Hi, I'd like you to start on a floor-mounted six-axis robot arm with an air lance on its forearm. Small fabrication shops keep asking us for one arm that can handle a part or hold a torch while a jet clears chips and spatter from the work. They have one spot on the floor, one fitter and a hoist. We'd build about 60 a year, in small batches.

It has to carry 6 kg at the flange and reach 1.25 m from its turning axis to the tool flange. I want at least 150° of swing each way, 130°/s or better on the three big axes, and a tool of up to 100 mm across and 100 mm long bent at least 90° to any side. Tools bolt on to ISO 9409-1-40-4-M6. The lance takes 6 bar from a hose with a G1/2 end. The floor has four M16 anchors on a 340 mm square. Keep the base inside 600 x 500 mm and the whole arm under 250 kg, which is what the hoist lifts. The control cabinet exists already, with 220 V servo drives and 24 V for brakes, and it stands on the floor beside the arm.

The shops are dusty. When the power goes, the arm has to stay where it is. If it ever runs into the end of its travel at full speed with 6 kg on, the customer should be changing a small part on site, not a main one. Motors must come out without rewiring. We're a small machine-building workshop: no stamping presses and no hard tooling, and two fitters put everything together by hand.

## Design

**What 6 kg at full stretch asks**

1. **Lengths.** The shoulder stands 185 mm ahead of the swing axis and the elbow 635 mm beyond it. The wrist centre is 472 mm along the forearm and 225 mm off the elbow axis, and the flange 87 mm further. Reach is 185 + 635 + √(472² + 225²) + 87 = 1,430 mm. The 225 mm offset carries the forearm over the elbow head: its underside is at 145 mm and the head's radius is 121.5 mm.

2. **Loads.** I put the tool's centre 50 mm past the flange and estimate the masses and their centres.
   - Shoulder, arm level: 9.81 × (51 × 0.3 + 33 × 0.8 + 5.8 × 1.2 + 6 × 1.3) = 555 N·m.
   - Elbow: 9.81 × (33 × 0.14 + 5.8 × 0.55 + 6 × 0.66) = 115 N·m.
   - Roll and tilt, hand bent 90°: 59 N × 0.137 m = 8 N·m, plus about 1 for the hand.
   - Flange, tool 50 mm off centre: 3 N·m.

**Three heavy joints from two gear sizes**

3. **Drives.** Swing and shoulder have a drive each, built alike: a 1.5 kW motor, a 121:1 cycloidal reducer and the cup that joins them. 7.2 N·m × 121 × 0.8 gives about 690 N·m rated, against 555. The elbow has a 1 kW motor and a smaller 121:1 unit, 410 N·m rated. At 3,000 rpm all three turn at 148°/s. The reducers' own angular-contact bearings carry the joints. The swing's sees about 730 N·m of tipping from the arm and load alone, before acceleration, which the supplier must confirm.

4. **Swing motor on top.** Motor and reducer stack to 314 mm. Standing in the pedestal they would make it taller than that and lift the whole arm. I hang the reducer under the turntable and let the motor stand up through it, so the pedestal's rim stays at 246 mm.

5. **Aluminium castings.** Pedestal, turntable, drum, column, head and elbow housing are sand-cast A356, heat-treated to T6. Iron of the same walls weighs 2.7 times as much. The shoulder has 135 N·m in hand, which is only 22 kg at the elbow. The column bears 1,900 N·m / 210 cm³ = 9 MPa at peak torque, against a yield of 165.

6. **Cables past the swing.** The reducer's centre is filled by its input gear. A hollow unit would put the motor off to one side. Instead eight cables roll in a loop of 155 mm radius, between the reducer, 111 mm in radius, and the pedestal's wall.

**A wrist that has to pass the lance**

7. **Forearm.** A drawn steel tube, 160 x 4 mm, is sized by what goes inside: the roll motor's flange reaches 75 mm from the axis and the bore's radius is 76. Even the elbow's whole peak of 1,020 N·m gives only 14 MPa in the plain section. A cast forearm would need a long core for the same room.

8. **Roll.** The leads of the last two motors must cross this joint. A motor on the axis would block them, so a 200 W motor stands 40 mm off it and drives a hollow 50:1 strain wave unit through 30 and 50 teeth. That gives 25 N·m rated.

9. **Tilt.** A 100 W motor on the tilt axis would end some 139 mm out, and the lance blows along a line 114 mm out. It would swing into the jet as the wrist rolls. I lay the motor across the fork, 120 mm behind the axis, with a 9 mm toothed belt to a flat 100:1 unit, 16 N·m rated. The wrist centre stands 72 mm past the tube's mouth, which lets the hand tilt 120°.

10. **Flange.** A second 100 W motor drives an 80:1 unit directly, 7.8 N·m rated. The flange's rim sweeps √(87² + 25²) = 90.5 mm and so stays 23.5 mm inside the jet's line.

11. **Lance.** A G1/2 steel pipe in two welded lugs carries a short brass nozzle that ends 82 mm behind the wrist centre. A tool 100 mm across, bent 90° to the lance's side, reaches 50 mm behind that centre. A long nozzle, ending 123 mm past it, would be 123 + 50 = 173 mm too far forward and leave such a tool only 20° of tilt there. The nozzle unscrews from the pipe when the lance is not wanted.

**Running into the ends**

12. **Swing.** At ±172° a steel dog meets a 25 mm soft steel pin in a polyurethane sleeve. Peak torque puts 1,900 / 0.228 = 8.3 kN on it, or 390 N·m at its root; it folds at 235 × 25³ / 6 = 610 N·m. A full-speed overrun, some 310 J, bends it, and one set screw frees it.

13. **Shoulder.** An overrun brings about 255 J with only 9 mm to stop in. A rubber spring would peak at 2 × 255 / 0.009 = 57 kN. A soft steel tube, 25 x 3.5 mm, lying across the blow flattens at a steadier 34 kN on average (255 / 0.0075). A bolted block backs up the rear one.

14. **Elbow.** The housing's wings land flat on two polyurethane pads, about 5.5° past the range.

**How the pieces are made, at 60 a year**

- Main castings: sand moulds with 3 mm of stock on the seats and at least 1° of draft where the pattern leaves the sand; cores form the rest. Only seats, rims and joint faces are cut, and holes are drilled in jigs.
- Drive cups and wrist casing: sand-cast, then turned all over.
- Foot plate, face disc, loop tray, window lid and wiring plate: laser-cut.
- Forearm: sawn tube with saddle, lugs, socket boss and tabs welded on. Both end seats are bored after welding, because welding pulls them out of round.
- Wrist fork and tilt housing: turned and milled from 6061 bar. Roll gears: hobbed from heat-treated 42CrMo4.
- Wrist covers, lead spool and lids: printed in PA12, which needs no mould.
- Bought: motors with brake and multi-turn encoder, reducers, bearings, seals, belt, plugs, hose fittings and screws.

**Assembly and service**

1. Build both main drives on their cups: seal, motor, reducer, input-gear screw.
2. Fit board, earth, loop tray and stop pin in the pedestal. Hang the swing drive under the turntable, add the pedestal, screw it up from below and close with the foot plate.
3. Fit stop block and buffers, slide the shoulder drive through the upright, then add the drum.
4. Join column and head, add the elbow drive and bolt them to the drum. Add housing and welded tube.
5. Build the wrist on the bench and slide it into the tube's mouth.
6. Fit the wiring plate from the rear, plug in, close the cap and mount the lance. Screw the lid on the pedestal's window and pack its cable slots with sealing putty.
7. Zero each joint with gauge pins in paired holes.

Every motor unplugs. Shoulder and elbow lose their brakes with their motors, so the hoist must hold the arm first. For the roll and tilt motors the wrist is drawn out of the tube first, and for the tilt motor the fork must then come out of its casing too.

**Check against the brief**

- Payload 6 kg: met on rated torque at every axis, by estimated masses. The swing's bearing is still to be confirmed.
- Reach 1.25 m: met, 1,430 mm.
- Swing 150°: met, ±170°.
- 130°/s: the motors' top speed gives 148°/s. To be tested on the shoulder: lifting the level arm at 130°/s takes 555 × 2.27 / 0.8 = 1,575 W from a 1,500 W motor. It exceeds that rating only within 18° of level, for 36 / 130 = 0.3 s; if it lags, it needs a larger motor.
- Tool bent 90° to any side: met. The full-size tool reaches 100° all round, and at 90° it passes the nozzle by 82 − 50 = 32 mm. The jet must be tested: with the hand straight, it starts 82 + 187 = 269 mm short of such a tool's end. Tilted more than about 21° to the lance's side, the tool reaches the jet's line, 187 × sin 21° + 50 × cos 21° = 114 mm out, and shields the work from it. Bent 90° the other way, its end is 114 + 187 = 301 mm from that line. The nozzle needs an aim that reaches the work, to be worked out before release.
- Tool flange, G1/2 and anchors: met, with four M6 on a 40 mm circle round a 25 mm recess, a G1/2 union, and four 18 mm holes on a 340 mm square.
- Cabinet: the motors take its 220 V and the brakes its 24 V. Whether it has six drives, up to 28 A at peak, and 5 V for the encoder boards must be asked.
- No presses or hard tooling: met, by sand moulds, laser cutting, machining and printing. Two fitters: to be tried; the heaviest lift, the base with its swing drive, must be weighed.
- Base 600 x 500 mm: met, about 500 x 430.
- 250 kg: to be weighed. I budget 177 kg, but it may come nearer 200. The arm hangs askew from its one eye bolt, so a second sling goes round it. A sling can slip: a second eye is needed, placed so that the arm hangs level.
- 6 bar: met. The hoop stress at the pipe's thread is under 3 MPa, against a yield of 235.
- Holding without power: spring-applied brakes on all six motors; to be tested.
- Small part after a crash: to be tested on the swing and the elbow, whose pads' load is still to be worked out. **Missed in part** on the shoulder: the buffer is small, but the drum must come off to change it, and the castings' sharpest corners may reach yield. The drum needs an opening to the buffers, and those corners larger radii, to be worked out together. The wrist axes have no hard stops. Roll and tilt need small replaceable ones, worked out for 380° of roll.
- Motors out without rewiring: met on five, as all six unplug. To be tested on the swing motor: it stands partly under the drum and has to be tipped backward on its way out.
- Dust: gears and wrist are sealed; to be tested. A lid covers the pedestal's window, which would leave 104 x 86 mm open beside the encoder board. Dust can still reach that board by the 4 mm gap under the turntable and by the cable well; to be tested. The board needs a closed box. **Missed in part** on the main motors, which stand in the open. There are threads for covers round the swing and elbow motors, but none at the shoulder's. The covers are still to be designed, and the shoulder motor's needs threads.
- For the whole swing the hose must hang from overhead. It is drawn running to the floor, and has no hanger yet.

**Not yet in the model that follows**

- Holding up its release: second eye, shoulder opening and radii, wrist stops, motor covers, the jet's aim, the board's box and the hose's hanger.

design.py (build123d, millimetres) builds the pieces and their assembly, and ends with product, the parts list, where each made piece names the folder of its shop programs. Its other words: bodies: what moves as one, the first standing still; joins: how the copies of a body hold; joints: a tree, each at 0 in the pose drawn; couples: gears, screws, belts and cables; cables: drawn only; order: each copy with the way it comes from, and how far; show: about six seconds of the product at work; stands: false if it is held, hung or bolted down; mounted: what a wall, door or bench holds; yearly: how many are made in a year; spec: the ratings, loads, sizes and flows of such a product; drives: what moves each axis; tools: tool points with their payload. Part 1 of 5:

FILE: design.py
"""Floor-mounted six-axis arm with a tubular forearm, carrying a lance."""
import math
from functools import cache
from itertools import accumulate
from typing import NamedTuple

from build123d import *


# ---------------------------------------------------------------- shared features

class Holes(NamedTuple):
    """A pattern of holes, drilled into the face `plane`."""
    plane: Plane
    points: list
    d: float
    depth: float
    kind: str = "through"  # through, blind, reamed, tapped or tapped through
    sink: float = 0  # diameter of a countersink
    recess: tuple = ()  # diameter and depth of a counterbore
    fine: float = 0  # pitch of a fine thread


PITCH = {2: 0.4, 3: 0.5, 4: 0.7, 5: 0.8, 6: 1, 8: 1.25, 10: 1.5, 12: 1.75}  # ISO coarse
CLEAR = {3: 3.4, 4: 4.5, 5: 5.5, 6: 6.6, 8: 9, 10: 11, 12: 13.5}
SUNK_HEAD = 2.24  # ISO 10642, times the thread
STOCK = 3  # machining stock on castings
DRAFT, POCKET_DRAFT, ROOT_BLEND, CAST_EDGE = 1, 2, 4, 1.5
LEAD_IN, EDGE_BREAK = 1, 0.5
DOWEL_D, DOWEL_LENGTH = 8, 20
DOWEL_TIGHT, DOWEL_FREE = DOWEL_D - 0.02, DOWEL_D + 0.02
# A diamond pin (DIN 6321 C) clocks what a recess centres, and leaves the distance between them free: diameter and length of its head and shank
DIAMOND_HEAD, DIAMOND_SHANK, DIAMOND_LAND, DIAMOND_WAIST = (DOWEL_D - 0.01, 10), (6, 9), 1.6, 6.5
WASHER = (10.5, 20, 2)  # ISO 7089, hardened, under the carriers' screws
ABOVE, BELOW = (Align.CENTER, Align.CENTER, Align.MIN), (Align.CENTER, Align.CENTER, Align.MAX)
WAYS = {"+X": (1, 0, 0), "-X": (-1, 0, 0), "+Y": (0, 1, 0), "-Y": (0, -1, 0), "+Z": (0, 0, 1), "-Z": (0, 0, -1)}


def facing(way, at, centre=(0, 0, 0)):
    """The plane that looks along `way` at that coordinate. Its x is X, or Y if it looks along X."""
    origin = [at if axis == way[1] else value for axis, value in zip("XYZ", centre)]
    return Plane(origin, x_dir=(0, 1, 0) if way[1] == "X" else (1, 0, 0), z_dir=WAYS[way])


def polar(r, angle):
    return r * math.cos(math.radians(angle)), r * math.sin(math.radians(angle))


def ring(circle, count, start=0):
    return [polar(circle / 2, start + 360 * k / count) for k in range(count)]


def corners(x, y):
    return [(x, y), (-x, y), (-x, -y), (x, -y)]


def mirrored(half):
    """An outline that is symmetric about X, anticlockwise, from its +Y half."""
    return [*half, *[(x, -y) for x, y in reversed(half)]]


def lean(height, draft=DRAFT):
    return height * math.tan(math.radians(draft))


def pitch_of(holes):
    return holes.fine or PITCH[holes.d]


def deburred(holes):
    """Holes that stay open have their mouths countersunk."""
    return holes._replace(sink=holes.d + 2 * EDGE_BREAK)


def places(holes, lift=0):
    """Where the screws of a pattern sit: on its face, in its counterbores, or `lift` above the face."""
    z = lift - (holes.recess[1] if holes.recess else 0)
    return [holes.plane.location * Pos(x, y, z) for x, y in holes.points]


def drill(*patterns):
    for holes in patterns:
        with Locations(*[holes.plane.location * Pos(x, y) for x, y in holes.points]):
            Cylinder(holes.d / 2, holes.depth, align=BELOW, mode=Mode.SUBTRACT)
            if holes.kind == "tapped":  # the drill goes three pitches past the thread
                Cylinder(round(holes.d - pitch_of(holes), 1) / 2, holes.depth + 3 * pitch_of(holes), align=BELOW, mode=Mode.SUBTRACT)
            if holes.recess:
                Cylinder(holes.recess[0] / 2, holes.recess[1], align=BELOW, mode=Mode.SUBTRACT)
            if holes.sink:
                Cone(holes.d / 2, holes.sink / 2, (holes.sink - holes.d) / 2, align=BELOW, mode=Mode.SUBTRACT)


def seat(plane, d, depth, lead_in=LEAD_IN):
    """A bored seat with its lead-in."""
    with Locations(plane):
        Cylinder(d / 2, depth, align=BELOW, mode=Mode.SUBTRACT)
        if lead_in:
            Cone(d / 2, d / 2 + lead_in, lead_in, align=BELOW, mode=Mode.SUBTRACT)


def skim(plane, d, stock=STOCK):
    """Faces off what stands above a plane, within a diameter."""
    with Locations(plane):
        Cylinder(d / 2, stock, align=ABOVE, mode=Mode.SUBTRACT)


def boss(plane, points, d, height, draft=DRAFT, mode=Mode.ADD):
    """Round cast bosses (or pockets) that narrow away from a plane."""
    with Locations(*[plane.location * Pos(x, y) for x, y in points]):
        Cone(d / 2, d / 2 - lean(height, draft), height, align=ABOVE, mode=mode)


def faces_on(piece, plane):
    """The flat faces that lie in a plane, the largest first."""
    return piece.faces().filter_by(plane).filter_by(lambda face: abs(plane.to_local_coords(face.center()).Z) < 0.01).sort_by(SortBy.AREA, reverse=True)


def chamfered(profile):
    """The corners of a turned profile, (r, z); a third number is a chamfer on that corner."""
    points = []
    for before, corner, after in zip([profile[-1], *profile], profile, [*profile[1:], profile[0]]):
        for other in (before, after) if len(corner) == 3 else ():
            share = corner[2] / math.dist(corner[:2], other[:2])
            points.append(tuple(a + (b - a) * share for a, b in zip(corner[:2], other)))
        if len(corner) == 2:
            points.append(corner)
    return points


def outline(plane, points, radius=0):
    """A polygon on a plane, with rounded corners."""
    turn = sum(a[0] * b[1] - a[1] * b[0] for a, b in zip(points, [*points[1:], points[0]]))
    with BuildSketch(plane) as sketch:
        Polygon(*(points if turn > 0 else points[::-1]), align=None)
        if radius:
            fillet(sketch.vertices(), radius)
    return sketch.sketch


def spin(profile, plane=Plane.XY, mode=Mode.ADD):
    """Revolves a profile about the normal of a plane."""
    section = Plane(plane.origin, x_dir=plane.x_dir, z_dir=-plane.y_dir)
    revolve(outline(section, chamfered(profile)), Axis(plane.origin, plane.z_dir), mode=mode)


def turned(profile, *patterns):
    with BuildPart() as piece:
        spin(profile)
        drill(*patterns)
    return piece.part


CENTRE = [(0, 0)]

# ---------------------------------------------------------------- axes

SHOULDER_X, SHOULDER_Z = 185, 600
ARM_LENGTH = 635  # axis 2 to axis 3
TUBE_OFFSET = 225  # axis 3 to the tube's axis
TUBE_REAR, TUBE_MOUTH = -220, 400  # along the tube, from the elbow
WRIST_STANDOFF = 72  # the tube's mouth to axis 5: the least that lets the hand tilt 120 degrees, so the fork stands past the mouth
FLANGE_REACH = 87  # axis 5 to the tool flange
ARM_LEAN, TUBE_RISE = 1.5, 6
WRIST_TILT = 80  # toward the far side
SWING_RANGE, SHOULDER_RANGE = 170, (-105, 135)
SWING_OVER_TRAVEL, SHOULDER_OVER_TRAVEL = 2, 0.5  # the stops are met this far past the range
ZERO_PIN, WRIST_ZERO_PIN = 6, 4  # gauge pins: each joint has two holes that line up with the arm upright, the tube square to it and the hand straight

WORLD = Location()
SHOULDER = Pos(SHOULDER_X, 0, SHOULDER_Z) * Rot(0, -ARM_LEAN, 0)
HEAD = SHOULDER * Pos(0, 0, ARM_LENGTH)
ELBOW = HEAD * Rot(0, ARM_LEAN - TUBE_RISE, 0)
TUBE = ELBOW * Pos(0, 0, TUBE_OFFSET)
WRIST = TUBE * Pos(TUBE_MOUTH + WRIST_STANDOFF, 0, 0)
HAND = WRIST * Rot(0, 0, WRIST_TILT)


# ---------------------------------------------------------------- servo motors: z = 0 is the flange, the shaft points down

class Servo(NamedTuple):
    frame: float
    length: float
    flange: float  # thickness
    spigot: float
    circle: float  # of its four screws
    hole: float
    shaft: float
    shaft_length: float
    key: float
    brake: float  # length of the brake
    cap: float  # length of the encoder


MAIN_MOTOR = Servo(130, 200, 12, 110, 145, 9, 22, 57, 6, 42, 50)  # 1.5 kW, axes 1 and 2
ELBOW_MOTOR = MAIN_MOTOR._replace(length=190)  # 1 kW
ROLL_MOTOR = Servo(60, 103, 7, 50, 70, 5.5, 14, 30, 5, 28, 22)  # 200 W
WRIST_MOTOR = Servo(40, 95, 6, 30, 46, 4, 8, 25, 0, 27, 20)  # 100 W, axes 5 and 6; flange tapped M4, shaft with a flat
AIR_GAP = 0.45
SOCKET_D, SOCKET_END, SOCKET_GRIP = 23, 82, 10  # M23 sockets on the 130 frame
POWER_SOCKET, ENCODER_SOCKET = 72, 26  # from the motor's rear
PLUG_D, PLUG_LENGTH, PLUG_ELBOW, PLUG_OUTLET = 28, 46, 26, 26
KEY_START = 4  # from the shaft's end
KEY_LENGTH = {6: 32, 5: 20}
KEY_SUNK = {6: 3.5, 5: 3}  # DIN 6885
SHAFT_FLAT, SHAFT_ROUND = 0.5, 8  # the flat's depth, and the length that stays round for a seal
RATING_PLATE = (42, 34)  # its field on the flank of the 130 frame
LEAD_PLUG, LEAD_TONGUE, LEAD_PLUG_SCREWS = (18, 10, 6), 3, ring(13, 2)  # the 40 and 60 frames have three keyed plugs, each with two captive M2 screws
LEAD_SOCKETS = {"stator": (8, 7), "brake": (5, 8), "encoder": (9, 5)}  # the plugs' tongues: none enters the socket of another
LEAD_SOCKET_THREADS = Holes(Plane.XY, LEAD_PLUG_SCREWS, 2, 4)


def rotor_profile(motor, gap=0):
    """The shaft inside the motor, with its magnets and its brake disc."""
    journal, magnets, disc = motor.shaft / 2 + 1 + gap, 0.29 * motor.frame + gap, 0.36 * motor.frame + gap
    wound = motor.length - motor.cap - motor.brake
    steps = [(journal, 2 * motor.flange - gap), (magnets, wound - motor.flange + gap), (journal, wound + 0.3 * motor.brake - gap),
             (disc, wound + 0.45 * motor.brake + gap), (journal, motor.length - motor.cap / 2 + gap)]
    starts = [-0.4 * motor.flange - gap, *(z for _, z in steps)]
    return [(0, starts[0]), *[point for (r, z), start in zip(steps, starts) for point in ((r, start), (r, z))], (0, starts[-1])]


def motor_screws(motor, plane, d, depth, kind="through", **more):
    return Holes(plane, ring(motor.circle, 4, 45), d, depth, kind, **more)


def motor_flange_holes(motor):
    return motor_screws(motor, facing("+Z", motor.flange), motor.hole, motor.flange)


def lead_socket_place(motor, part):
    from_rear = {"stator": motor.cap + motor.brake + 6, "brake": motor.cap + motor.brake / 2, "encoder": motor.cap - 6}[part]
    return facing("-Y", -motor.frame / 2 - 0.5, (0, 0, motor.length - from_rear))


def socket(motor, part):
    if motor.frame < MAIN_MOTOR.frame:
        with Locations(lead_socket_place(motor, part)):
            Box(*LEAD_PLUG[:2], 0.15 * motor.frame, align=BELOW)
            Box(*(size + 0.2 for size in (*LEAD_SOCKETS[part], LEAD_TONGUE)), align=BELOW, mode=Mode.SUBTRACT)
        drill(LEAD_SOCKET_THREADS._replace(plane=lead_socket_place(motor, part)))
    elif part != "stator":
        with Locations(facing("-Y", -motor.frame / 3, (0, 0, motor.length - (POWER_SOCKET if part == "brake" else ENCODER_SOCKET)))):
            Box(SOCKET_D + 10, SOCKET_D + 10, motor.frame / 6 + 3, align=ABOVE)
            Cylinder(SOCKET_D / 2, SOCKET_END - motor.frame / 3, align=ABOVE)


def make_motor_stator(motor):
    with BuildPart() as stator:
        Box(motor.frame, motor.frame, motor.flange, align=ABOVE)
        Cylinder(motor.circle / 2 + motor.hole, motor.flange, align=ABOVE, mode=Mode.INTERSECT)
        with BuildSketch():
            RegularPolygon(motor.frame / 2 - 0.5, 8, major_radius=False, rotation=22.5)
        extrude(amount=motor.length - motor.cap - motor.brake)
        Cylinder(motor.spigot / 2 - 0.01, 0.4 * motor.flange, align=BELOW)
        socket(motor, "stator")
        if motor.frame == MAIN_MOTOR.frame:
            with Locations(facing("-X", 0.5 - motor.frame / 2, (0, 0, motor.length - motor.cap - motor.brake - RATING_PLATE[1] / 2 - 2))):
                Box(*RATING_PLATE, 0.8, align=BELOW, mode=Mode.SUBTRACT)
        spin(rotor_profile(motor, AIR_GAP), mode=Mode.SUBTRACT)
        drill(motor_flange_holes(motor))
    return stator.part


def make_motor_brake(motor):
    with BuildPart() as brake:
        with BuildSketch(Plane.XY.offset(motor.length - motor.cap - motor.brake)) as body:
            RegularPolygon(motor.frame / 2 - 1, 8, major_radius=False, rotation=22.5)
            fillet(body.vertices(), motor.frame / 6)
        extrude(amount=motor.brake)
        socket(motor, "brake")
        spin(rotor_profile(motor, AIR_GAP), mode=Mode.SUBTRACT)
    return brake.part


def make_motor_encoder(motor):
    with BuildPart() as cap:
        with Locations((0, 0, motor.length)):
            Cylinder(0.43 * motor.frame, motor.cap, align=BELOW)
        fillet(cap.edges().sort_by(Axis.Z)[-1], motor.frame / 16)
        with Locations((0, 0, motor.length)):  # field for the maker's label
            Box(0.46 * motor.frame, 0.17 * motor.frame, 0.8, align=BELOW, mode=Mode.SUBTRACT)
        socket(motor, "encoder")
        spin(rotor_profile(motor, AIR_GAP), mode=Mode.SUBTRACT)
    return cap.part


def key_place(motor):
    return facing("+X", motor.shaft / 2 - KEY_SUNK[motor.key], (0, 0, KEY_START + KEY_LENGTH[motor.key] / 2 - motor.shaft_length)).location


SHAFT_THREAD = Holes(facing("-Z", -MAIN_MOTOR.shaft_length), CENTRE, 6, 19)


def make_motor_rotor(motor):
    with BuildPart() as rotor:
        spin(rotor_profile(motor))
        spin([(0, -motor.shaft_length), (motor.shaft / 2, -motor.shaft_length, 0.5), (motor.shaft / 2, 0), (0, 0)])
        if motor.key:
            with BuildSketch(key_place(motor)):
                SlotOverall(KEY_LENGTH[motor.key], motor.key, rotation=90)
            extrude(amount=motor.key, mode=Mode.SUBTRACT)
        else:
            with Locations((motor.shaft - SHAFT_FLAT, 0, -motor.shaft_length)):
                Box(motor.shaft, motor.shaft, motor.shaft_length - SHAFT_ROUND, align=ABOVE, mode=Mode.SUBTRACT)
        if motor.frame == MAIN_MOTOR.frame:
            drill(SHAFT_THREAD)
    return rotor.part


def make_key(motor):
    with BuildPart() as key:
        with BuildSketch():
            SlotOverall(KEY_LENGTH[motor.key], motor.key, rotation=90)
        extrude(amount=motor.key)
    return key.part


def keyway(motor, z0, z1):
    with Locations((0, 0, z0)):
        Box(keyway_top(motor), motor.key, z1 - z0, align=(Align.MIN, Align.CENTER, Align.MIN), mode=Mode.SUBTRACT)


def keyway_top(motor):
    return motor.shaft / 2 + motor.key - KEY_SUNK[motor.key] + 0.3


def make_motor_plug(angled):
    """z = 0 is the socket's end; the cable leaves along z, or along -x if the plug is angled."""
    end = PLUG_ELBOW if angled else PLUG_LENGTH
    with BuildPart() as plug:
        spin([(SOCKET_D / 2, -SOCKET_GRIP), (PLUG_D / 2, -SOCKET_GRIP, 1), (PLUG_D / 2, 8, 1), (10, 8), (10, end), (0, end), (0, 0), (SOCKET_D / 2, 0)])
        if angled:
            with Locations(facing("-X", 12, (0, 0, end))):
                Cylinder(11, 12 + PLUG_OUTLET, align=ABOVE)
    return plug.part


def make_lead_plug(part):
    """z = 0 lies on the socket; the lead leaves along -x."""
    with BuildPart() as plug:
        Box(*LEAD_PLUG, align=ABOVE)
        fillet(plug.edges().filter_by(Axis.X).group_by(Axis.Z)[-1], 1)
        Box(*LEAD_SOCKETS[part], LEAD_TONGUE, align=BELOW)
        with Locations(*LEAD_PLUG_SCREWS):
            Cylinder(LEAD_SOCKET_THREADS.d / 2, LEAD_TONGUE, align=BELOW)
    return plug.part


def socket_place(motor, from_rear):
    return facing("-Y", -SOCKET_END, (0, 0, motor.length - from_rear)).location


# ---------------------------------------------------------------- main drives, in their motor's coordinates

class Cycloid(NamedTuple):
    outside: float
    pilot: float
    circle: float  # of the case screws
    flange_face: float
    flange: float
    output: float
    output_face: float
    output_circle: float
    output_screws: int
    face_ring: float  # bore of the O-ring in the output face
    inlet: tuple  # the grease nipple, beside the motor; the grease leaves on the other side of the gearing, through the hub under the carrier


MAIN_REDUCER = Cycloid(222, 190, 204, -50, 22, 168, -114, 146, 12, 120, (45, -76))
ELBOW_REDUCER = Cycloid(190, 160, 175, -46, 20, 135, -106, 110, 8, 80, (74, 0))
CYCLOID_RATIO = 121
CASE_SCREWS = 12
PILOT_DEPTH, SEAL_DEPTH, FLOOR_DEPTH, STEP_DEPTH = 6, 14, 26, 30  # below the motor's flange
SEAL_BORE, SEAL_D, SEAL_WIDTH, SEAL_SHOULDER = 40, 62, 7, 48
GEAR_START, GEAR_SLEEVE_END, GEAR_END, GEAR_STEM = -7, -62, -97, 24
SEAL_RING = 1  # under the head of the input gear's screw
CORD, GROOVE_DEPTH, GROOVE_WIDTH = 3, 2.4, 4  # O-rings
PILOT_RING_Z = -37
OUTPUT_RECESS = 4  # the carrier is centred in a recess this deep
SPUR_ROOM, SPUR_ROOM_LAND = 8, 5  # the carrier is open over its spur gears, inside the O-ring
PORT_THREAD, PORT_PITCH, PORT_BORE = 8, 1, 7  # grease ports
FIT, WIDE_FIT = 0.04, 0.22  # play of a pilot in its seat, and of one that is over 150 across or finds its own centre


def case_holes(reducer):
    return Holes(facing("-Z", reducer.flange_face - reducer.flange), ring(reducer.circle, CASE_SCREWS, 15), CLEAR[8], reducer.flange)


def carrier_holes(reducer, plane, d, depth):
    return Holes(plane, ring(reducer.output_circle, reducer.output_screws, 180 / reducer.output_screws), d, depth)


def carrier_threads(reducer):
    return carrier_holes(reducer, facing("-Z", reducer.output_face), 10, 22)


def carrier_dowel(reducer, plane, d=DIAMOND_SHANK[0] - 0.02, depth=DIAMOND_SHANK[1] + 1):
    return Holes(plane, [(reducer.output_circle / 2, 0)], d, depth, "reamed")


def grease_port(plane, points, depth, kind="tapped through"):
    return Holes(plane, points, PORT_THREAD, depth, kind, fine=PORT_PITCH)


def make_reducer_case(reducer):
    r, top, back = reducer.pilot / 2 - 0.01, -STEP_DEPTH - 0.5, reducer.flange_face - reducer.flange
    bore, end, root = reducer.output / 2 + AIR_GAP, reducer.output_face + 10, reducer.pilot / 2 - GROOVE_DEPTH
    return turned([(bore, top), (r, top, 1), (r, PILOT_RING_Z + GROOVE_WIDTH / 2), (root, PILOT_RING_Z + GROOVE_WIDTH / 2), (root, PILOT_RING_Z - GROOVE_WIDTH / 2),
                   (r, PILOT_RING_Z - GROOVE_WIDTH / 2), (r, reducer.flange_face), (reducer.outside / 2, reducer.flange_face, 1), (reducer.outside / 2, back, 1),
                   (r - 1, back), (r - 1, end, 1), (bore, end)], case_holes(reducer))


def make_reducer_carrier(reducer):
    r, top, end, groove = reducer.output / 2 - 0.01, -STEP_DEPTH - 1, reducer.output_face, reducer.face_ring / 2
    return turned([(SEAL_BORE / 2 + 1, top), (r, top, 1), (r, end, 1), (groove + GROOVE_WIDTH, end), (groove + GROOVE_WIDTH, end + GROOVE_DEPTH), (groove, end + GROOVE_DEPTH),
                   (groove, end), (groove - SPUR_ROOM_LAND, end), (groove - SPUR_ROOM_LAND, end + SPUR_ROOM), (GEAR_STEM / 2 + 1, end + SPUR_ROOM),
                   (GEAR_STEM / 2 + 1, GEAR_SLEEVE_END - 1), (SEAL_BORE / 2 + 1, GEAR_SLEEVE_END - 1)],
                  carrier_threads(reducer), carrier_dowel(reducer, facing("-Z", end), DOWEL_FREE, 12))


def make_input_gear():
    shaft, floor = MAIN_MOTOR.shaft / 2, -MAIN_MOTOR.shaft_length
    with BuildPart() as gear:
        spin([(shaft, GEAR_START, 0.5), (SEAL_BORE / 2, GEAR_START, 0.5), (SEAL_BORE / 2, GEAR_SLEEVE_END, 2), (GEAR_STEM / 2, GEAR_SLEEVE_END), (GEAR_STEM / 2, GEAR_END, 1),
              (CLEAR[6] / 2, GEAR_END), (CLEAR[6] / 2, floor), (shaft, floor)])
        keyway(MAIN_MOTOR, floor, GEAR_START)
    return gear.part


def make_shaft_seal(bore, d, w):
    """DIN 3760 A; its open side faces the grease."""
    r, big, wall = bore / 2, d / 2, (d - bore) / 8
    return turned([(r + wall / 2, w), (big, w), (big, 0, 0.7), (big - wall, 0), (big - wall, w - 2), (r + wall, w - 2), (r + wall, 0.5), (r + wall / 2, 0.5), (r, 2), (r + wall / 2, w - 2)])


def make_seal_ring():
    return turned([(3.1, 0), (5, 0), (5, SEAL_RING), (3.1, SEAL_RING)])


def make_o_ring(bore):
    with BuildPart() as o_ring:
        Torus((bore + CORD) / 2, CORD / 2)
    return o_ring.part


def pilot_ring_bore(reducer):
    return reducer.pilot - 5


def drive_bore(reducer):
    """The stepped bore between a motor and its reducer, from the motor's flange down."""
    spigot, pilot = MAIN_MOTOR.spigot / 2 + FIT / 4, reducer.pilot / 2 + FIT / 4
    return [(spigot, 0, LEAD_IN), (spigot, -PILOT_DEPTH), (SEAL_D / 2, -PILOT_DEPTH, LEAD_IN), (SEAL_D / 2, -SEAL_DEPTH), (SEAL_SHOULDER / 2, -SEAL_DEPTH),
            (SEAL_SHOULDER / 2, -FLOOR_DEPTH), (pilot - 2, -FLOOR_DEPTH), (pilot - 2, -STEP_DEPTH), (pilot, -STEP_DEPTH), (pilot, reducer.flange_face, LEAD_IN)]


def drive_holes(reducer, motor_face):
    """Threads for the motor, the reducer's case, and the grease nipple."""
    case_face = Plane(motor_face.location * facing("-Z", reducer.flange_face).location)
    return [motor_screws(MAIN_MOTOR, motor_face, 8, 16, "tapped"), Holes(case_face, case_holes(reducer).points, 8, 18, "tapped"),
            grease_port(motor_face, [reducer.inlet], 10, "tapped"), Holes(motor_face, [reducer.inlet], PORT_BORE, FLOOR_DEPTH)]


CUP_D, CUP_BORE, CUP_FLANGE_D, CUP_FLANGE_LOW, CUP_FLANGE_TOP = 224, 202, 280, 50, 68
CUP_SCREWS, CUP_DOWEL = ring(256, 8, 22.5), ring(256, 1)
CUP_HOLES = Holes(facing("+Z", CUP_FLANGE_TOP), CUP_SCREWS, CLEAR[10], CUP_FLANGE_TOP - CUP_FLANGE_LOW)
CUP_DOWEL_HOLE = CUP_HOLES._replace(points=CUP_DOWEL, d=DOWEL_FREE, kind="reamed")
CUP_PROFILE = [*drive_bore(MAIN_REDUCER), (CUP_D / 2, MAIN_REDUCER.flange_face, 1), (CUP_D / 2, CUP_FLANGE_LOW, 1),
               ((CUP_FLANGE_D - WIDE_FIT) / 2, CUP_FLANGE_LOW, 1), ((CUP_FLANGE_D - WIDE_FIT) / 2, CUP_FLANGE_TOP, 1), (CUP_BORE / 2, CUP_FLANGE_TOP, 1), (CUP_BORE / 2, 0, 3)]


def make_drive_cup():
    with BuildPart() as cup:
        spin(CUP_PROFILE)
        drill(CUP_HOLES, CUP_DOWEL_HOLE, *drive_holes(MAIN_REDUCER, Plane.XY))
    return cup.part


MOTOR_1_Z, MOTOR_2_Y, MOTOR_3_Y = 200, 100, -10  # the motors' flanges
DRIVE_1 = Pos(0, 0, MOTOR_1_Z)
DRIVE_2 = Plane((SHOULDER_X, MOTOR_2_Y, SHOULDER_Z), x_dir=(-1, 0, 0), z_dir=(0, 1, 0)).location
MOTOR_3_FACE = facing("-Y", MOTOR_3_Y)
DRIVE_3 = HEAD * MOTOR_3_FACE.location
CARRIER_2 = SHOULDER * facing("+Y", MOTOR_2_Y).location
CARRIER_3 = ELBOW * MOTOR_3_FACE.location
HUB_THICK = 20  # under the carriers' screws


# ---------------------------------------------------------------- cable clips: the screw stands at the origin, the bundle runs along y

class Clip(NamedTuple):
    d: float
    band: float
    width: float
    offset: float  # from the screw to the bundle
    hole: float


# Each is as wide as its cables pack, or a little less, and so grips them.
ARM_CLIP, ELBOW_CLIP, LOOP_CLIP, TRUNK_CLIP = Clip(22, 2.8, 15, 21, 6.4), Clip(18, 2.8, 15, 19, 6.4), Clip(30, 2.8, 15, 25, 6.4), Clip(12, 2.8, 15, 15, 6.4)
LEAD_CLIP, SIGNAL_CLIP, FORK_CLIP = Clip(10, 2, 10, 12, 3.4), Clip(8, 1.5, 8, 9.5, 3.4), Clip(5, 1.5, 8, 8, 3.4)
CLIP_LEGS, POST_HEIGHT = 2.2, 30
LOOP_R, LOOP_ANCHOR = 155, 135  # the rolling loop round the swing drive, and the angle at which both its ends are clamped
LOOP_CLIP_AT = polar(LOOP_R + LOOP_CLIP.offset, LOOP_ANCHOR)


def clip_lift(clip):
    return clip.d / 2 + clip.band


def clip_eye(clip):
    return Pos(-clip.offset, 0, clip_lift(clip))


def make_p_clip(clip):
    with BuildPart() as p_clip:
        with BuildSketch(Plane.XZ):
            with Locations((-clip.offset, clip_lift(clip))):
                Circle(clip_lift(clip))
            with Locations((-clip.offset, 0)):
                Rectangle(clip.offset + clip.width / 2, CLIP_LEGS, align=(Align.MIN, Align.MIN))
            with Locations((-clip.offset, clip_lift(clip))):
                Circle(clip.d / 2, mode=Mode.SUBTRACT)
        extrude(amount=clip.width / 2, both=True)
        fillet(p_clip.edges().filter_by(Axis.Z).group_by(Axis.X)[-1], 0.4 * clip.width)
        drill(Holes(facing("+Z", CLIP_LEGS), CENTRE, clip.hole, CLIP_LEGS))
    return p_clip.part


TIE_BUNDLE, TIE_WIDTH, TIE_THICK, TIE_HEAD = 23, 4.8, 1.3, (5, 8, 8)


def make_cable_tie():
    with BuildPart() as tie:
        Cylinder(TIE_BUNDLE / 2 + TIE_THICK, TIE_WIDTH)
        with Locations(((TIE_BUNDLE + TIE_HEAD[0]) / 2, 0)):
            Box(*TIE_HEAD)
        Cylinder(TIE_BUNDLE / 2, TIE_HEAD[2], mode=Mode.SUBTRACT)
    return tie.part


# ---------------------------------------------------------------- buffers and pads

# Axis 2 brings some 255 J at full speed with its weight, and has under 4 degrees (9 mm) to stop in. Its buffer is a piece of soft steel tube that lies across the blow:
# it holds the drive's peak torque (17 kN) undented, and a full-speed overrun flattens it by 7.5 at 25 to 38 kN, which the castings bear. It is then changed.
BUFFER_D, BUFFER_WALL, BUFFER_LENGTH, BUFFER_FLOOR = 25, 3.5, 70, 3  # EN 10305-1, normalised; what is left under a screw's head
BUFFER_HOLES = Holes(facing("+Z", BUFFER_D), ring(44, 2), CLEAR[5], BUFFER_D, recess=(10, BUFFER_D - BUFFER_FLOOR))
PAD_SIZE, PAD_THICK = (46, 40), 10  # axis 3: polyurethane of 95 Shore A


def make_buffer():
    with BuildPart() as buffer:
        with BuildSketch(facing("+X", 0, (0, 0, BUFFER_D / 2))):
            Circle(BUFFER_D / 2)
            Circle(BUFFER_D / 2 - BUFFER_WALL, mode=Mode.SUBTRACT)
        extrude(amount=BUFFER_LENGTH / 2, both=True)
        drill(BUFFER_HOLES)
    return buffer.part


def pad_outline():
    with BuildSketch() as plan:
        RectangleRounded(*PAD_SIZE, 5)
    return plan.sketch


def make_stop_pad():
    with BuildPart() as pad:
        extrude(pad_outline(), amount=PAD_THICK)
    return pad.part


# ---------------------------------------------------------------- foot plate and pedestal

FOOT_THICK = 20
FOOT_OUTLINE = mirrored([(225, 160), (170, 215), (-175, 215), (-275, 115)])
FOOT_OPENING = 320  # reaches the carrier's screws
FOOT_WINDOW = mirrored([(0, 44), (-188, 44), (-188, 74), (-256, 74)])  # it runs on under the connector box
ANCHORS, ANCHOR_D = corners(170, 170), 18
FOOT_SCREWS, FOOT_DOWELS = ring(356, 8, 22.5), ring(356, 2, 90)
FOOT_HOLES = [Holes(facing("-Z", 0), FOOT_SCREWS, CLEAR[12], FOOT_THICK, sink=27),
              Holes(facing("+Z", FOOT_THICK), FOOT_DOWELS[:1], DOWEL_FREE, FOOT_THICK, "reamed")]
FOOT_SLOT_LENGTH, FOOT_SLOT_DEPTH = 10, 12  # the second dowel stands in a slot that points at the first


def foot_blank():
    with BuildSketch() as blank:
        add(outline(Plane.XY, FOOT_OUTLINE, 10))
        Circle(FOOT_OPENING / 2, mode=Mode.SUBTRACT)
        add(outline(Plane.XY, FOOT_WINDOW, 12), mode=Mode.SUBTRACT)
        with Locations(*ANCHORS):
            Circle(ANCHOR_D / 2, mode=Mode.SUBTRACT)
    return blank.sketch


def foot_slot():
    with BuildSketch(facing("+Z", FOOT_THICK)) as slot:
        with Locations(FOOT_DOWELS[1]):
            SlotOverall(FOOT_SLOT_LENGTH, DOWEL_FREE, rotation=90)
    return slot.sketch


def make_foot_plate():
    with BuildPart() as plate:
        extrude(foot_blank(), amount=FOOT_THICK)
        chamfer(plate.edges().group_by(Axis.Z)[-1], EDGE_BREAK)
        extrude(foot_slot(), amount=-FOOT_SLOT_DEPTH, mode=Mode.SUBTRACT)
        drill(*FOOT_HOLES)
    return plate.part


PEDESTAL_LOW, PEDESTAL_TOP, PEDESTAL_FLOOR = FOOT_THICK - STOCK, 246, 34
PEDESTAL_D, PEDESTAL_BORE = 419, 398  # at the foot, and at the rim
CARRIER_1_Z = MOTOR_1_Z + MAIN_REDUCER.output_face
BOSS_TOP, BOSS_CEILING, BOSS_D, BOSS_HOLLOW = CARRIER_1_Z + OUTPUT_RECESS, CARRIER_1_Z - HUB_THICK, 204, 176
HUB_SEAT_D = 168  # faced for the carriers' screws
BOX_REAR, BOX_HALF, BOX_CORNER, BOX_TOP, BOX_WALL = -270, 96, 24, 178, 10
WINDOW_HALF, WINDOW_LOW, WINDOW_TOP = 52, 72, 158
# The swing's stop is a soft steel pin that is changed after a crash. It holds the drive's peak torque (8 kN) unbent; the 310 J of a full-speed overrun
# bend it some 25 degrees, and it passes no more than 29 kN to the castings.
SWING_STOP_R, SWING_STOP_ANGLE = 228, 32  # the turntable's dog stands opposite
STOP_PIN_D, STOP_PIN_SUNK, STOP_SLEEVE_D, STOP_BOSS_TOP = 25, 70, 35, 190
STOP_BOSS_REACH, STOP_BOSS_BLEND = 258, 10
STOP_BOSS_OUTLINE = mirrored([(STOP_BOSS_REACH, 19), (PEDESTAL_D / 2 - 34, 62)])  # at the foot; it flares into the wall
STOP_PIN = Rot(0, 0, SWING_STOP_ANGLE) * Pos(SWING_STOP_R, 0, STOP_BOSS_TOP)
STOP_PIN_THREAD = Holes(Plane(Rot(0, 0, SWING_STOP_ANGLE) * facing("+X", STOP_BOSS_REACH - 2, (0, 0, STOP_BOSS_TOP - STOP_PIN_SUNK / 2)).location), CENTRE, 8,
                        STOP_BOSS_REACH - SWING_STOP_R - STOP_PIN_D / 2, "tapped through")
SWING_ZERO = [polar(221, SWING_STOP_ANGLE - 7)]
BOARD_SIZE, BOARD_THICK, BOARD_SCREWS = (90, 56), 1.6, corners(41, 24)
BASE_BOARD = Pos(-147, 0, PEDESTAL_FLOOR) * Rot(0, 0, 90)
EARTH_AT, EARTH_PAD_D = polar(BOSS_D / 2 + 4, 220), 28  # a pad on the middle boss, faced with it and left bare
EARTH = Pos(*EARTH_AT, BOSS_TOP) * Rot(0, 0, 170)
TRUNK_POST = Pos(-182, -23, PEDESTAL_FLOOR) * Rot(0, 0, 90)
LOOP_BOSS_TOP, LOOP_BOSS_D, LOOP_BOSS_ANGLES = 55, 30, (LOOP_ANCHOR, 45, -45)  # the loop's tray lies on these and on the bosses of the foot's screws
LOOP_BOSSES, LOOP_TRAY_SCREWS = ([polar(LOOP_R + LOOP_CLIP.offset + out, angle) for angle in LOOP_BOSS_ANGLES] for out in (6, 0))
OUTLET_FACE, OUTLET_PAD, OUTLET_Z, OUTLET_X = -106, 22, 79, -45  # the grease of axis 1 leaves toward the window, through a tube that is screwed in for the change
SWING_OUTLET = grease_port(facing("-X", OUTLET_FACE, (0, 0, OUTLET_Z)), CENTRE, 10, "tapped")
BOX_FACE = Plane((BOX_REAR, 0, PEDESTAL_LOW), x_dir=(0, -1, 0), z_dir=(-1, 0, lean(1)))
LID_SCREWS = [(side * (WINDOW_HALF + 10), z - PEDESTAL_LOW) for side in (1, -1) for z in (WINDOW_LOW + 8, WINDOW_TOP - 8)]  # for the window's lid
FLOOR_DRAIN = polar(130, 205)
PEDESTAL_HUB_HOLES = carrier_holes(MAIN_REDUCER, facing("-Z", BOSS_CEILING), CLEAR[10], HUB_THICK)
PEDESTAL_HOLES = [Holes(facing("-Z", FOOT_THICK), FOOT_SCREWS, 12, 23, "tapped"),
                  Holes(facing("-Z", FOOT_THICK), FOOT_DOWELS, DOWEL_TIGHT, PEDESTAL_FLOOR - FOOT_THICK, "reamed"),
                  PEDESTAL_HUB_HOLES, carrier_dowel(MAIN_REDUCER, facing("+Z", CARRIER_1_Z)),
                  SWING_OUTLET, Holes(SWING_OUTLET.plane, CENTRE, PORT_BORE, OUTLET_X - OUTLET_FACE + 5, "blind"),
                  Holes(facing("+Z", CARRIER_1_Z), [(OUTLET_X, 0)], PORT_BORE, CARRIER_1_Z - OUTLET_Z, "blind"),
                  Holes(Plane(BASE_BOARD), BOARD_SCREWS, 3, 8, "tapped"), Holes(facing("+Z", LOOP_BOSS_TOP), LOOP_TRAY_SCREWS, 6, 15, "tapped"),
                  Holes(Plane(EARTH), CENTRE, 6, 15, "tapped"), Holes(Plane(TRUNK_POST), CENTRE, 6, PEDESTAL_FLOOR - FOOT_THICK, "tapped through"),
                  deburred(Holes(facing("-Z", FOOT_THICK, (*FLOOR_DRAIN, 0)), CENTRE, 8, PEDESTAL_FLOOR - FOOT_THICK)), deburred(Holes(BOX_FACE, LID_SCREWS, 5, BOX_WALL + 7, "tapped through")),
                  deburred(Holes(facing("+Z", STOP_BOSS_TOP), SWING_ZERO, ZERO_PIN, 12, "reamed")), Holes(Plane(STOP_PIN), CENTRE, STOP_PIN_D, STOP_PIN_SUNK, "reamed"), deburred(STOP_PIN_THREAD)]


def box_outline(inset=0):
    rear, half = BOX_REAR + inset, BOX_HALF - inset
    return mirrored([(-150, half), (rear + BOX_CORNER, half), (rear, half - BOX_CORNER)])


def pedestal_body():
    """The pedestal as its pattern forms it; a core makes the room in the connector box."""
    foot, height = facing("+Z", PEDESTAL_LOW), PEDESTAL_TOP - PEDESTAL_LOW
    with BuildPart() as body:
        boss(foot, CENTRE, PEDESTAL_D, height)
        fillet(body.edges().sort_by(Axis.Z)[-1], CAST_EDGE)
        extrude(outline(foot, box_outline(), 6), amount=BOX_TOP - PEDESTAL_LOW, taper=DRAFT)
        fillet(body.faces().filter_by(Plane.XY).filter_by_position(Axis.Z, BOX_TOP - 1, BOX_TOP + 1)[0].edges().filter_by_position(Axis.X, BOX_REAR, -195).filter_by(
            lambda edge: not (edge.geom_type == GeomType.CIRCLE and edge.radius > 100)), 2.5)
        fillet([edge for edge in body.edges().filter_by(GeomType.PARABOLA) if edge.center().X < 0], ROOT_BLEND)
        extrude(outline(foot.rotated((0, 0, SWING_STOP_ANGLE)), STOP_BOSS_OUTLINE, 16), amount=STOP_BOSS_TOP - PEDESTAL_LOW, taper=DRAFT)
        fillet([edge for edge in body.edges().filter_by(GeomType.PARABOLA) if edge.center().X > 0], STOP_BOSS_BLEND)
        floor_r = PEDESTAL_BORE / 2 - lean(PEDESTAL_TOP - PEDESTAL_FLOOR)
        spin([(0, PEDESTAL_TOP), (PEDESTAL_BORE / 2, PEDESTAL_TOP), (floor_r, PEDESTAL_FLOOR, 6), (BOSS_D / 2, PEDESTAL_FLOOR, 6),
              (BOSS_D / 2 - 3, BOSS_TOP + STOCK), (0, BOSS_TOP + STOCK)], mode=Mode.SUBTRACT)
        boss(foot, CENTRE, BOSS_HOLLOW + 4, BOSS_CEILING - STOCK - PEDESTAL_LOW, POCKET_DRAFT, Mode.SUBTRACT)
        boss(foot, [*FOOT_SCREWS, *LOOP_BOSSES], LOOP_BOSS_D, LOOP_BOSS_TOP - PEDESTAL_LOW, POCKET_DRAFT)
        boss(facing("+Z", PEDESTAL_FLOOR), [EARTH_AT], EARTH_PAD_D, BOSS_TOP + STOCK - PEDESTAL_FLOOR, POCKET_DRAFT)
        pad_face = OUTLET_FACE - lean(OUTLET_Z - PEDESTAL_FLOOR)
        extrude(outline(facing("+Z", PEDESTAL_FLOOR), mirrored([(-BOSS_HOLLOW / 2 - 4, OUTLET_PAD / 2), (pad_face, OUTLET_PAD / 2)]), 3), amount=CARRIER_1_Z - PEDESTAL_FLOOR, taper=DRAFT)
    return body.part


def box_room():
    with BuildPart() as room:
        extrude(outline(facing("+Z", PEDESTAL_FLOOR + 25), box_outline(BOX_WALL + 2), 6), amount=BOX_TOP - BOX_WALL - PEDESTAL_FLOOR - 25)
        extrude(outline(facing("+Z", PEDESTAL_FLOOR), box_outline(BOX_WALL + 2), 6), amount=25)
        with Locations((0, 0, PEDESTAL_FLOOR)):
            Cylinder(PEDESTAL_D / 2 - 2, 25, align=ABOVE, mode=Mode.SUBTRACT)
        extrude(outline(facing("-X", BOX_REAR + 20, (0, 0, (WINDOW_LOW + WINDOW_TOP) / 2)), corners(WINDOW_HALF, (WINDOW_TOP - WINDOW_LOW) / 2), 6), amount=30)
    return room.part


def make_pedestal():
    with BuildPart() as pedestal:
        add(pedestal_body())
        add(box_room(), mode=Mode.SUBTRACT)
        skim(facing("-Z", FOOT_THICK), 2 * PEDESTAL_D)
        chamfer(faces_on(pedestal, facing("-Z", FOOT_THICK))[0].inner_wires().edges(), EDGE_BREAK)
        skim(facing("-Z", BOSS_CEILING), HUB_SEAT_D)
        skim(facing("+Z", BOSS_TOP), BOSS_D + 4)
        skim(Plane(EARTH), EARTH_PAD_D)
        seat(facing("+Z", BOSS_TOP), MAIN_REDUCER.output + FIT / 2, OUTPUT_RECESS)
        drill(*PEDESTAL_HOLES)
    return pedestal.part


STOP_PIN_TOP, STOP_SLEEVE_BORE = PEDESTAL_TOP - STOP_BOSS_TOP, STOP_PIN_D - 0.8  # z = 0 lies on the boss
STOP_PIN_PROFILE = [(0, -STOP_PIN_SUNK), ((STOP_PIN_D - FIT) / 2, -STOP_PIN_SUNK, LEAD_IN), ((STOP_PIN_D - FIT) / 2, STOP_PIN_TOP, LEAD_IN), (0, STOP_PIN_TOP)]
STOP_SLEEVE_PROFILE = [(STOP_SLEEVE_BORE / 2, 0, LEAD_IN), (STOP_SLEEVE_D / 2, 0), (STOP_SLEEVE_D / 2, STOP_PIN_TOP, LEAD_IN), (STOP_SLEEVE_BORE / 2, STOP_PIN_TOP)]


def make_stop_pin():
    return turned(STOP_PIN_PROFILE)


def make_stop_sleeve():
    """It takes a touch at jogging speed."""
    return turned(STOP_SLEEVE_PROFILE)


LOOP_TRAY_RADII, LOOP_TRAY_ANGLES, LOOP_TRAY_THICK = (122, 192), (-72, 143), 3  # the loop's lower run is laid down on it
LOOP_TRAY_HOLES = Holes(facing("+Z", LOOP_TRAY_THICK), LOOP_TRAY_SCREWS, CLEAR[6], LOOP_TRAY_THICK)
LOOP_TRAY = Pos(0, 0, LOOP_BOSS_TOP)


def loop_tray_blank():
    start, end = LOOP_TRAY_ANGLES
    with BuildSketch() as blank:
        with BuildLine():
            inner, outer = (CenterArc((0, 0), r, start, end - start) for r in LOOP_TRAY_RADII)
            Line(inner @ 0, outer @ 0)
            Line(inner @ 1, outer @ 1)
        make_face()
        fillet(blank.vertices(), 8)
        with Locations(*LOOP_TRAY_SCREWS):
            Circle(LOOP_TRAY_HOLES.d / 2, mode=Mode.SUBTRACT)
    return blank.sketch


def make_loop_tray():
    with BuildPart() as tray:
        extrude(loop_tray_blank(), amount=LOOP_TRAY_THICK)
    return tray.part


WINDOW_LID_SIZE, WINDOW_LID_THICK, WINDOW_LID_LOW = (136, 106), 3, 45  # it lies on the connector box's rear, in that face's coordinates
LID_SLOT, LID_SLOT_X = (96, 30), 22  # half of each slot's length lies in the lid
WINDOW_LID_HOLES = Holes(facing("+Z", WINDOW_LID_THICK), LID_SCREWS, CLEAR[5], WINDOW_LID_THICK)


def window_lid_blank():
    with BuildSketch() as blank:
        with Locations((0, WINDOW_LID_LOW + WINDOW_LID_SIZE[1] / 2)):
            RectangleRounded(*WINDOW_LID_SIZE, 5)
        with Locations((LID_SLOT_X, WINDOW_LID_LOW), (-LID_SLOT_X, WINDOW_LID_LOW)):
            SlotOverall(*LID_SLOT, rotation=90, mode=Mode.SUBTRACT)
        with Locations(*LID_SCREWS):
            Circle(WINDOW_LID_HOLES.d / 2, mode=Mode.SUBTRACT)
    return blank.sketch


def make_window_lid():
    """Its slots are open below, so that it goes on over the cables; they are packed with sealing putty."""
    with BuildPart() as lid:
        extrude(window_lid_blank(), amount=WINDOW_LID_THICK)
    return lid.part


# ---------------------------------------------------------------- turntable

TABLE_LOW, TABLE_TOP, TABLE_HALF, TABLE_CORNER = 250, 305, (234, 200), 55
TABLE_RIM, TABLE_SKIN = 12, 12
TRAY_FRONT, TRAY_FLOOR, TRAY_RIM = -92, 288, 19
TRAY_RIB_Y, TRAY_RIB_REAR, TRAY_RIB = -105, -145, 12  # a low rib from the deck into the tray
CUP_1_SEAT = MOTOR_1_Z + CUP_FLANGE_TOP
SEAT_RING, SEAT_LIP = (224, 300), 6  # under the plate
CABLE_WELL, CABLE_WELL_D = (-180, -14), 46
WELL_LIP_D, WELL_LIP, TRAY_DRAINS = 72, 8, [(-130, -172), (-197, 105)]  # the tray drains outside the pedestal, not down the well
COLLAR_TOP, COLLAR_WALL, COLLAR_FRONT, COLLAR_REAR, COLLAR_FAR = 400, 9, 86, -82, 96
COLLAR_STEP, COLLAR_NOSE_REAR, COLLAR_NEAR = -82, -46, -174  # the narrower part, round the plugs
COLLAR_LUGS = [(-74, 88), (78, 88), (78, -166), (-37, -165)]
NEAR_NOTCH = (-24, 57)  # in the deck, for the motor's sockets and the grease gun
CROSS_RIBS = [(112, -110, 416, 4), (178, -136, 420, 9)]  # middle, near end, top, radius of its edges
CROSS_RIB = 22
RIB_ROOT, RIB_BLEND = 34, 18  # the front rib swells and blends into the leg, which the swing twists
UPRIGHT_NEAR, UPRIGHT_WEB, UPRIGHT_FAR, RIB_NEAR, RIB_FAR = 127, 150, 185, 138, 178
RING_D, RING_BORE = 320, 229
CUP_2_SEAT = MOTOR_2_Y + CUP_FLANGE_LOW
LEG_OUTLINE = [(45, 300), (176, 300), (176, 330), (324, 524), (185, 600), (45, 600)]
LEG_POCKET = [(59, 319), (140, 319), (140, 400), (59, 480)]  # the leg is solid behind the front rib
RIB_OUTLINE = [(-192, 300), (50, 300), (50, 600), (27, 600), (-192, 326)]
RIB_POCKET = [(-178, 319), (45, 319), (45, 510), (17, 562)]
LEDGE_REAR, LEDGE_TOP = -186, 324  # along the sloping rib's foot
EYE_AT, EYE_SEAT, EYE_BOSS = (85, 156), 748, 36
RIB_HOLE, RIB_HOLE_D = (-78, 372), 25
TABLE_PADS, TABLE_PAD_HEIGHT = [(x, side * y) for x, y in ((-224, 143), (-178, 190)) for side in (1, -1)], 6
STOP_BLOCK, STOP_BLOCK_AT, STOP_SCREW_SPAN, STOP_TOE = (28, 32, 66), (72, 439), 30, 15
SHOULDER_DOG_RADII, SHOULDER_DOG_BLEND = (RING_BORE / 2, 147), 15  # the dog inside the drum; the radius at its root
SHOULDER_DOG_END = UPRIGHT_NEAR - SHOULDER_DOG_BLEND - BUFFER_LENGTH - 2
BUFFER_R, BUFFER_ANGLE, BUFFER_SLOPE = 133, 38, 10  # where a buffer is met, from the axis and from upright; its seat slopes like a tooth's flank, so the blow bends the dog its wide way
SHOULDER_BUFFERS = [Pos(SHOULDER_X, SHOULDER_DOG_END + 2 + BUFFER_LENGTH / 2, SHOULDER_Z) * Rot(0, side * BUFFER_ANGLE, 0) * Pos(0, 0, BUFFER_R) * Rot(0, -side * BUFFER_SLOPE, 0)
                    * Plane((-side * BUFFER_D, 0, 0), x_dir=(0, 1, 0), z_dir=(side, 0, 0)).location for side in (1, -1)]
BUFFER_SEAT_RUN_OUT, BUFFER_SEAT_HALF = 10, 32  # the range ends 1.1 short of a buffer, so its seat is milled: the radius in which the cut runs out, and half its width
BUFFER_SEAT_END = UPRIGHT_NEAR - SHOULDER_DOG_BLEND - 1 + BUFFER_SEAT_RUN_OUT
COVER_LUG, COVER_LUG_AT = (18, 26, 14), (-223, -78)  # on the tray's rear rim
GLAND_THREAD, GLAND_PITCH = 20, 1.5

COLLAR_GLANDS = Holes(Plane((COLLAR_NOSE_REAR, 0, TABLE_TOP), x_dir=(0, -1, 0), z_dir=(-1, 0, lean(1))),
                      [(128, 54), (124, 23)], GLAND_THREAD, 13, "tapped through", fine=GLAND_PITCH)
SWING_DOG_FOOT, SWING_DOG_SUNK, SWING_DOG_TOOTH, SWING_DOG_WALL = (84, 32), 10, 22, 10  # its foot is let into the turntable, which takes the blow off the screws
SWING_DOG_SCREWS = ring(54, 2, 90)
SWING_DOG = Rot(0, 0, 180 + SWING_STOP_ANGLE) * facing("-Z", TABLE_LOW, (SWING_STOP_R, 0, 0)).location
LOOP_THREAD = Holes(facing("-Z", TABLE_LOW), [(LOOP_CLIP_AT[0], -LOOP_CLIP_AT[1])], 6, 13, "tapped")
EYE_THREAD = Holes(facing("+Z", EYE_SEAT), [EYE_AT], 12, 24, "tapped")
SHOULDER_ZERO = [polar(150, 75)]  # seen from the far side
CUP_2_FACE, CUP_2_BLIND = facing("+Y", CUP_2_SEAT, (SHOULDER_X, 0, SHOULDER_Z)), CUP_SCREWS[5:7]  # two of the cup's screws end in the dog's root
TABLE_HOLES = [Holes(facing("-Z", CUP_1_SEAT), CUP_SCREWS, 10, 21, "tapped"), Holes(Plane(SWING_DOG).offset(-SWING_DOG_SUNK), SWING_DOG_SCREWS, 10, 18, "tapped"), LOOP_THREAD, EYE_THREAD, COLLAR_GLANDS,
               *[Holes(Plane(place), BUFFER_HOLES.points, 5, 15, "tapped") for place in SHOULDER_BUFFERS],
               *[Holes(Plane(face), CUP_DOWEL, DOWEL_TIGHT, DOWEL_LENGTH / 2, "reamed") for face in (facing("-Z", CUP_1_SEAT).location, DRIVE_2 * Pos(0, 0, CUP_FLANGE_LOW))],
               deburred(Holes(facing("+Z", TABLE_TOP), SWING_ZERO, ZERO_PIN, TABLE_TOP - TABLE_LOW, "reamed")),
               deburred(Holes(facing("+Y", UPRIGHT_FAR, (SHOULDER_X, 0, SHOULDER_Z)), SHOULDER_ZERO, ZERO_PIN, UPRIGHT_FAR - UPRIGHT_NEAR, "reamed")),
               deburred(Holes(facing("+Z", TRAY_FLOOR), TRAY_DRAINS, 8, TABLE_SKIN)), Holes(facing("+Z", TABLE_TOP), [COVER_LUG_AT], 5, 13, "tapped"),
               Holes(CUP_2_FACE, CUP_2_BLIND, 10, 21, "tapped"), Holes(CUP_2_FACE, [point for point in CUP_SCREWS if point not in CUP_2_BLIND], 10, CUP_2_SEAT - UPRIGHT_NEAR, "tapped through"),
               Holes(facing("-Y", UPRIGHT_NEAR), [(STOP_BLOCK_AT[0], STOP_BLOCK_AT[1] + way * STOP_SCREW_SPAN / 2) for way in (1, -1)], 10, UPRIGHT_WEB - UPRIGHT_NEAR, "tapped through"),
               deburred(Holes(facing("+Y", UPRIGHT_WEB), [(RIB_HOLE[0], -RIB_HOLE[1])], RIB_HOLE_D, UPRIGHT_WEB - RIB_NEAR)),
               deburred(Holes(facing("+Z", COLLAR_TOP), COLLAR_LUGS, 5, 12, "tapped"))]  # for the motor's cover


def table_outline(inset=0, rear=None, front=None, far=None):
    """The plate with its cut corners, or a part of it."""
    x, y, cut = TABLE_HALF[0] - inset, TABLE_HALF[1] - inset, TABLE_CORNER - 0.6 * inset
    if front:
        return [(front, far), (-x, far), (-x, cut - y), (cut - x, -y), (front, -y)]
    return mirrored([(x, y - cut), (x - cut, y), *([(rear, y)] if rear else [(cut - x, y), (-x, y - cut)])])


def collar_outline(inset=0):
    front, rear, nose = COLLAR_FRONT - inset, COLLAR_REAR + inset, COLLAR_NOSE_REAR + inset
    far, step, near = COLLAR_FAR - inset, COLLAR_STEP + inset, COLLAR_NEAR + inset
    return [(front, far), (rear, far), (rear, step), (nose, step), (nose, near), (front, near)]


def swing_dog_foot(more=0):
    with BuildSketch() as foot:
        SlotOverall(*(size + 2 * more for size in SWING_DOG_FOOT), rotation=90)
    return foot.sketch


def table_plate():
    """The plate with its collar and cross ribs, as the pattern forms them."""
    low, top, under_deck = facing("+Z", TABLE_LOW), facing("+Z", TABLE_TOP), TABLE_TOP - TABLE_SKIN
    under_tray, collar = TRAY_FLOOR - TABLE_SKIN, COLLAR_TOP - TABLE_TOP
    with BuildPart() as plate:
        extrude(outline(low, table_outline(), 8), amount=TABLE_TOP - TABLE_LOW, taper=DRAFT)
        fillet(plate.edges().group_by(Axis.Z)[-1], 3)
        extrude(outline(low, table_outline(TABLE_RIM), 8), amount=under_tray - TABLE_LOW, taper=POCKET_DRAFT, mode=Mode.SUBTRACT)
        extrude(outline(facing("+Z", under_tray), table_outline(TABLE_RIM + 2, rear=TRAY_FRONT + TABLE_SKIN), 8), amount=under_deck - under_tray, taper=POCKET_DRAFT, mode=Mode.SUBTRACT)
        extrude(outline(facing("-Z", TABLE_TOP), [(x, -y) for x, y in table_outline(TRAY_RIM, front=TRAY_FRONT, far=UPRIGHT_NEAR)], 14), amount=TABLE_TOP - TRAY_FLOOR, taper=5, mode=Mode.SUBTRACT)
        inner, outer, lip = SEAT_RING[0] / 2, SEAT_RING[1] / 2, CUP_1_SEAT - SEAT_LIP
        spin([(inner + 1, lip), (outer - 1, lip), (outer, TRAY_FLOOR - 1), (outer - 6, TABLE_TOP), (0, TABLE_TOP), (0, lip)])
        boss(facing("+Z", lip), CENTRE, 2 * inner + 4, under_deck - lip, 5, Mode.SUBTRACT)
        boss(facing("-Z", TRAY_FLOOR - 1), LOOP_THREAD.points, 18, TRAY_FLOOR - 1 - TABLE_LOW, POCKET_DRAFT)
        extrude(Plane(SWING_DOG).offset(TABLE_LOW - under_tray) * swing_dog_foot(SWING_DOG_WALL - 1), amount=under_tray - TABLE_LOW, taper=DRAFT)
        tray_rib = [(x, TRAY_RIB_Y + side * TRAY_RIB / 2) for x, side in ((TRAY_RIB_REAR, 1), (TRAY_RIB_REAR, -1), (TRAY_FRONT + TRAY_RIB, -1), (TRAY_FRONT + TRAY_RIB, 1))]
        extrude(outline(facing("+Z", TRAY_FLOOR), tray_rib, 4), amount=TABLE_TOP - TRAY_FLOOR - 2, taper=5)
        boss(facing("-Z", under_deck), [(x, -y) for x, y in SWING_ZERO], 40, under_deck - TABLE_LOW, POCKET_DRAFT)
        boss(facing("+Z", TRAY_FLOOR), [CABLE_WELL], WELL_LIP_D, WELL_LIP, 5)
        boss(facing("-Z", TABLE_LOW), TABLE_PADS, 15, TABLE_PAD_HEIGHT, 10)
        extrude(outline(top, collar_outline(), 14), amount=collar, taper=DRAFT)
        rim = facing("-Z", COLLAR_TOP)
        extrude(outline(rim, [(x, -y) for x, y in collar_outline(COLLAR_WALL)], 10), amount=collar, taper=DRAFT, mode=Mode.SUBTRACT)
        boss(top, COLLAR_LUGS, 24, collar)
        motor = MAIN_MOTOR.frame / 2 + 4
        near_notch = [(NEAR_NOTCH[1], motor), (NEAR_NOTCH[1], SOCKET_END + 8), (NEAR_NOTCH[0], SOCKET_END + 8), (NEAR_NOTCH[0], motor)]
        extrude(outline(facing("-Z", TABLE_TOP), [(motor, motor), *near_notch, (-motor, motor), (-motor, -motor), (motor, -motor)], 5),
                amount=TABLE_SKIN, taper=POCKET_DRAFT, mode=Mode.SUBTRACT)
        boss(facing("-Z", TRAY_FLOOR + WELL_LIP), [(CABLE_WELL[0], -CABLE_WELL[1])], CABLE_WELL_D + 3, TABLE_SKIN + WELL_LIP, 5, Mode.SUBTRACT)
        for x, near, height, edge in CROSS_RIBS:
            with BuildPart() as rib:
                extrude(outline(top, [(x + dx, y) for dx, y in ((CROSS_RIB / 2 + 2, near), (CROSS_RIB / 2 + 2, UPRIGHT_NEAR + 12), (-CROSS_RIB / 2 - 2, UPRIGHT_NEAR + 12), (-CROSS_RIB / 2 - 2, near))], edge + 3.5),
                        amount=height - TABLE_TOP, taper=DRAFT)
                fillet(rib.edges().group_by(Axis.Z)[-1], edge)
        deck = plate.faces().filter_by(Plane.XY).filter_by_position(Axis.Z, TABLE_TOP - 1, TABLE_TOP + 1).sort_by(SortBy.AREA)[-1]
        fillet([edge for wire in deck.inner_wires() if wire.bounding_box().min.X > TRAY_FRONT for edge in wire.edges()], ROOT_BLEND)
    return plate.part


def shoulder_dog():
    """A piece of a ring about axis 2, between the seats of its buffers, which have their stock and blend into the upright."""
    inner, outer = SHOULDER_DOG_RADII
    with BuildPart() as dog:
        spin([(inner, UPRIGHT_NEAR), (outer, UPRIGHT_NEAR), (outer, SHOULDER_DOG_END), (inner, SHOULDER_DOG_END)], facing("+Y", 0, (SHOULDER_X, 0, SHOULDER_Z)))
        for place in SHOULDER_BUFFERS:
            flank = Plane(place)
            with BuildSketch(Plane(place.position, x_dir=flank.z_dir, z_dir=flank.z_dir.cross(flank.x_dir))) as room:
                with Locations((STOCK, UPRIGHT_NEAR - place.position.Y)):
                    RectangleRounded(RING_D, RING_D, SHOULDER_DOG_BLEND, align=(Align.MIN, Align.MAX))
            extrude(room.sketch, amount=RING_D, both=True, mode=Mode.SUBTRACT)
    return dog.part


def buffer_seat(place):
    """The section of the cut that makes a buffer's seat."""
    with BuildSketch(Plane(place * Plane.XZ.location)) as cut:
        with Locations((BUFFER_SEAT_END - place.position.Y, 0)):
            SlotOverall(2 * BUFFER_LENGTH, 2 * BUFFER_SEAT_RUN_OUT, align=(Align.MAX, Align.MIN))
    return cut.sketch


def rib_root():
    """The front rib's end, as y and z."""
    top, start = CROSS_RIBS[1][2], UPRIGHT_NEAR - RIB_BLEND
    with BuildSketch() as root:
        Polygon((start, TABLE_TOP), (UPRIGHT_NEAR, TABLE_TOP), (UPRIGHT_NEAR, top + RIB_BLEND), (start, top + RIB_BLEND), align=None)
        with Locations((start, top + RIB_BLEND)):
            Circle(RIB_BLEND, mode=Mode.SUBTRACT)
    return root.sketch
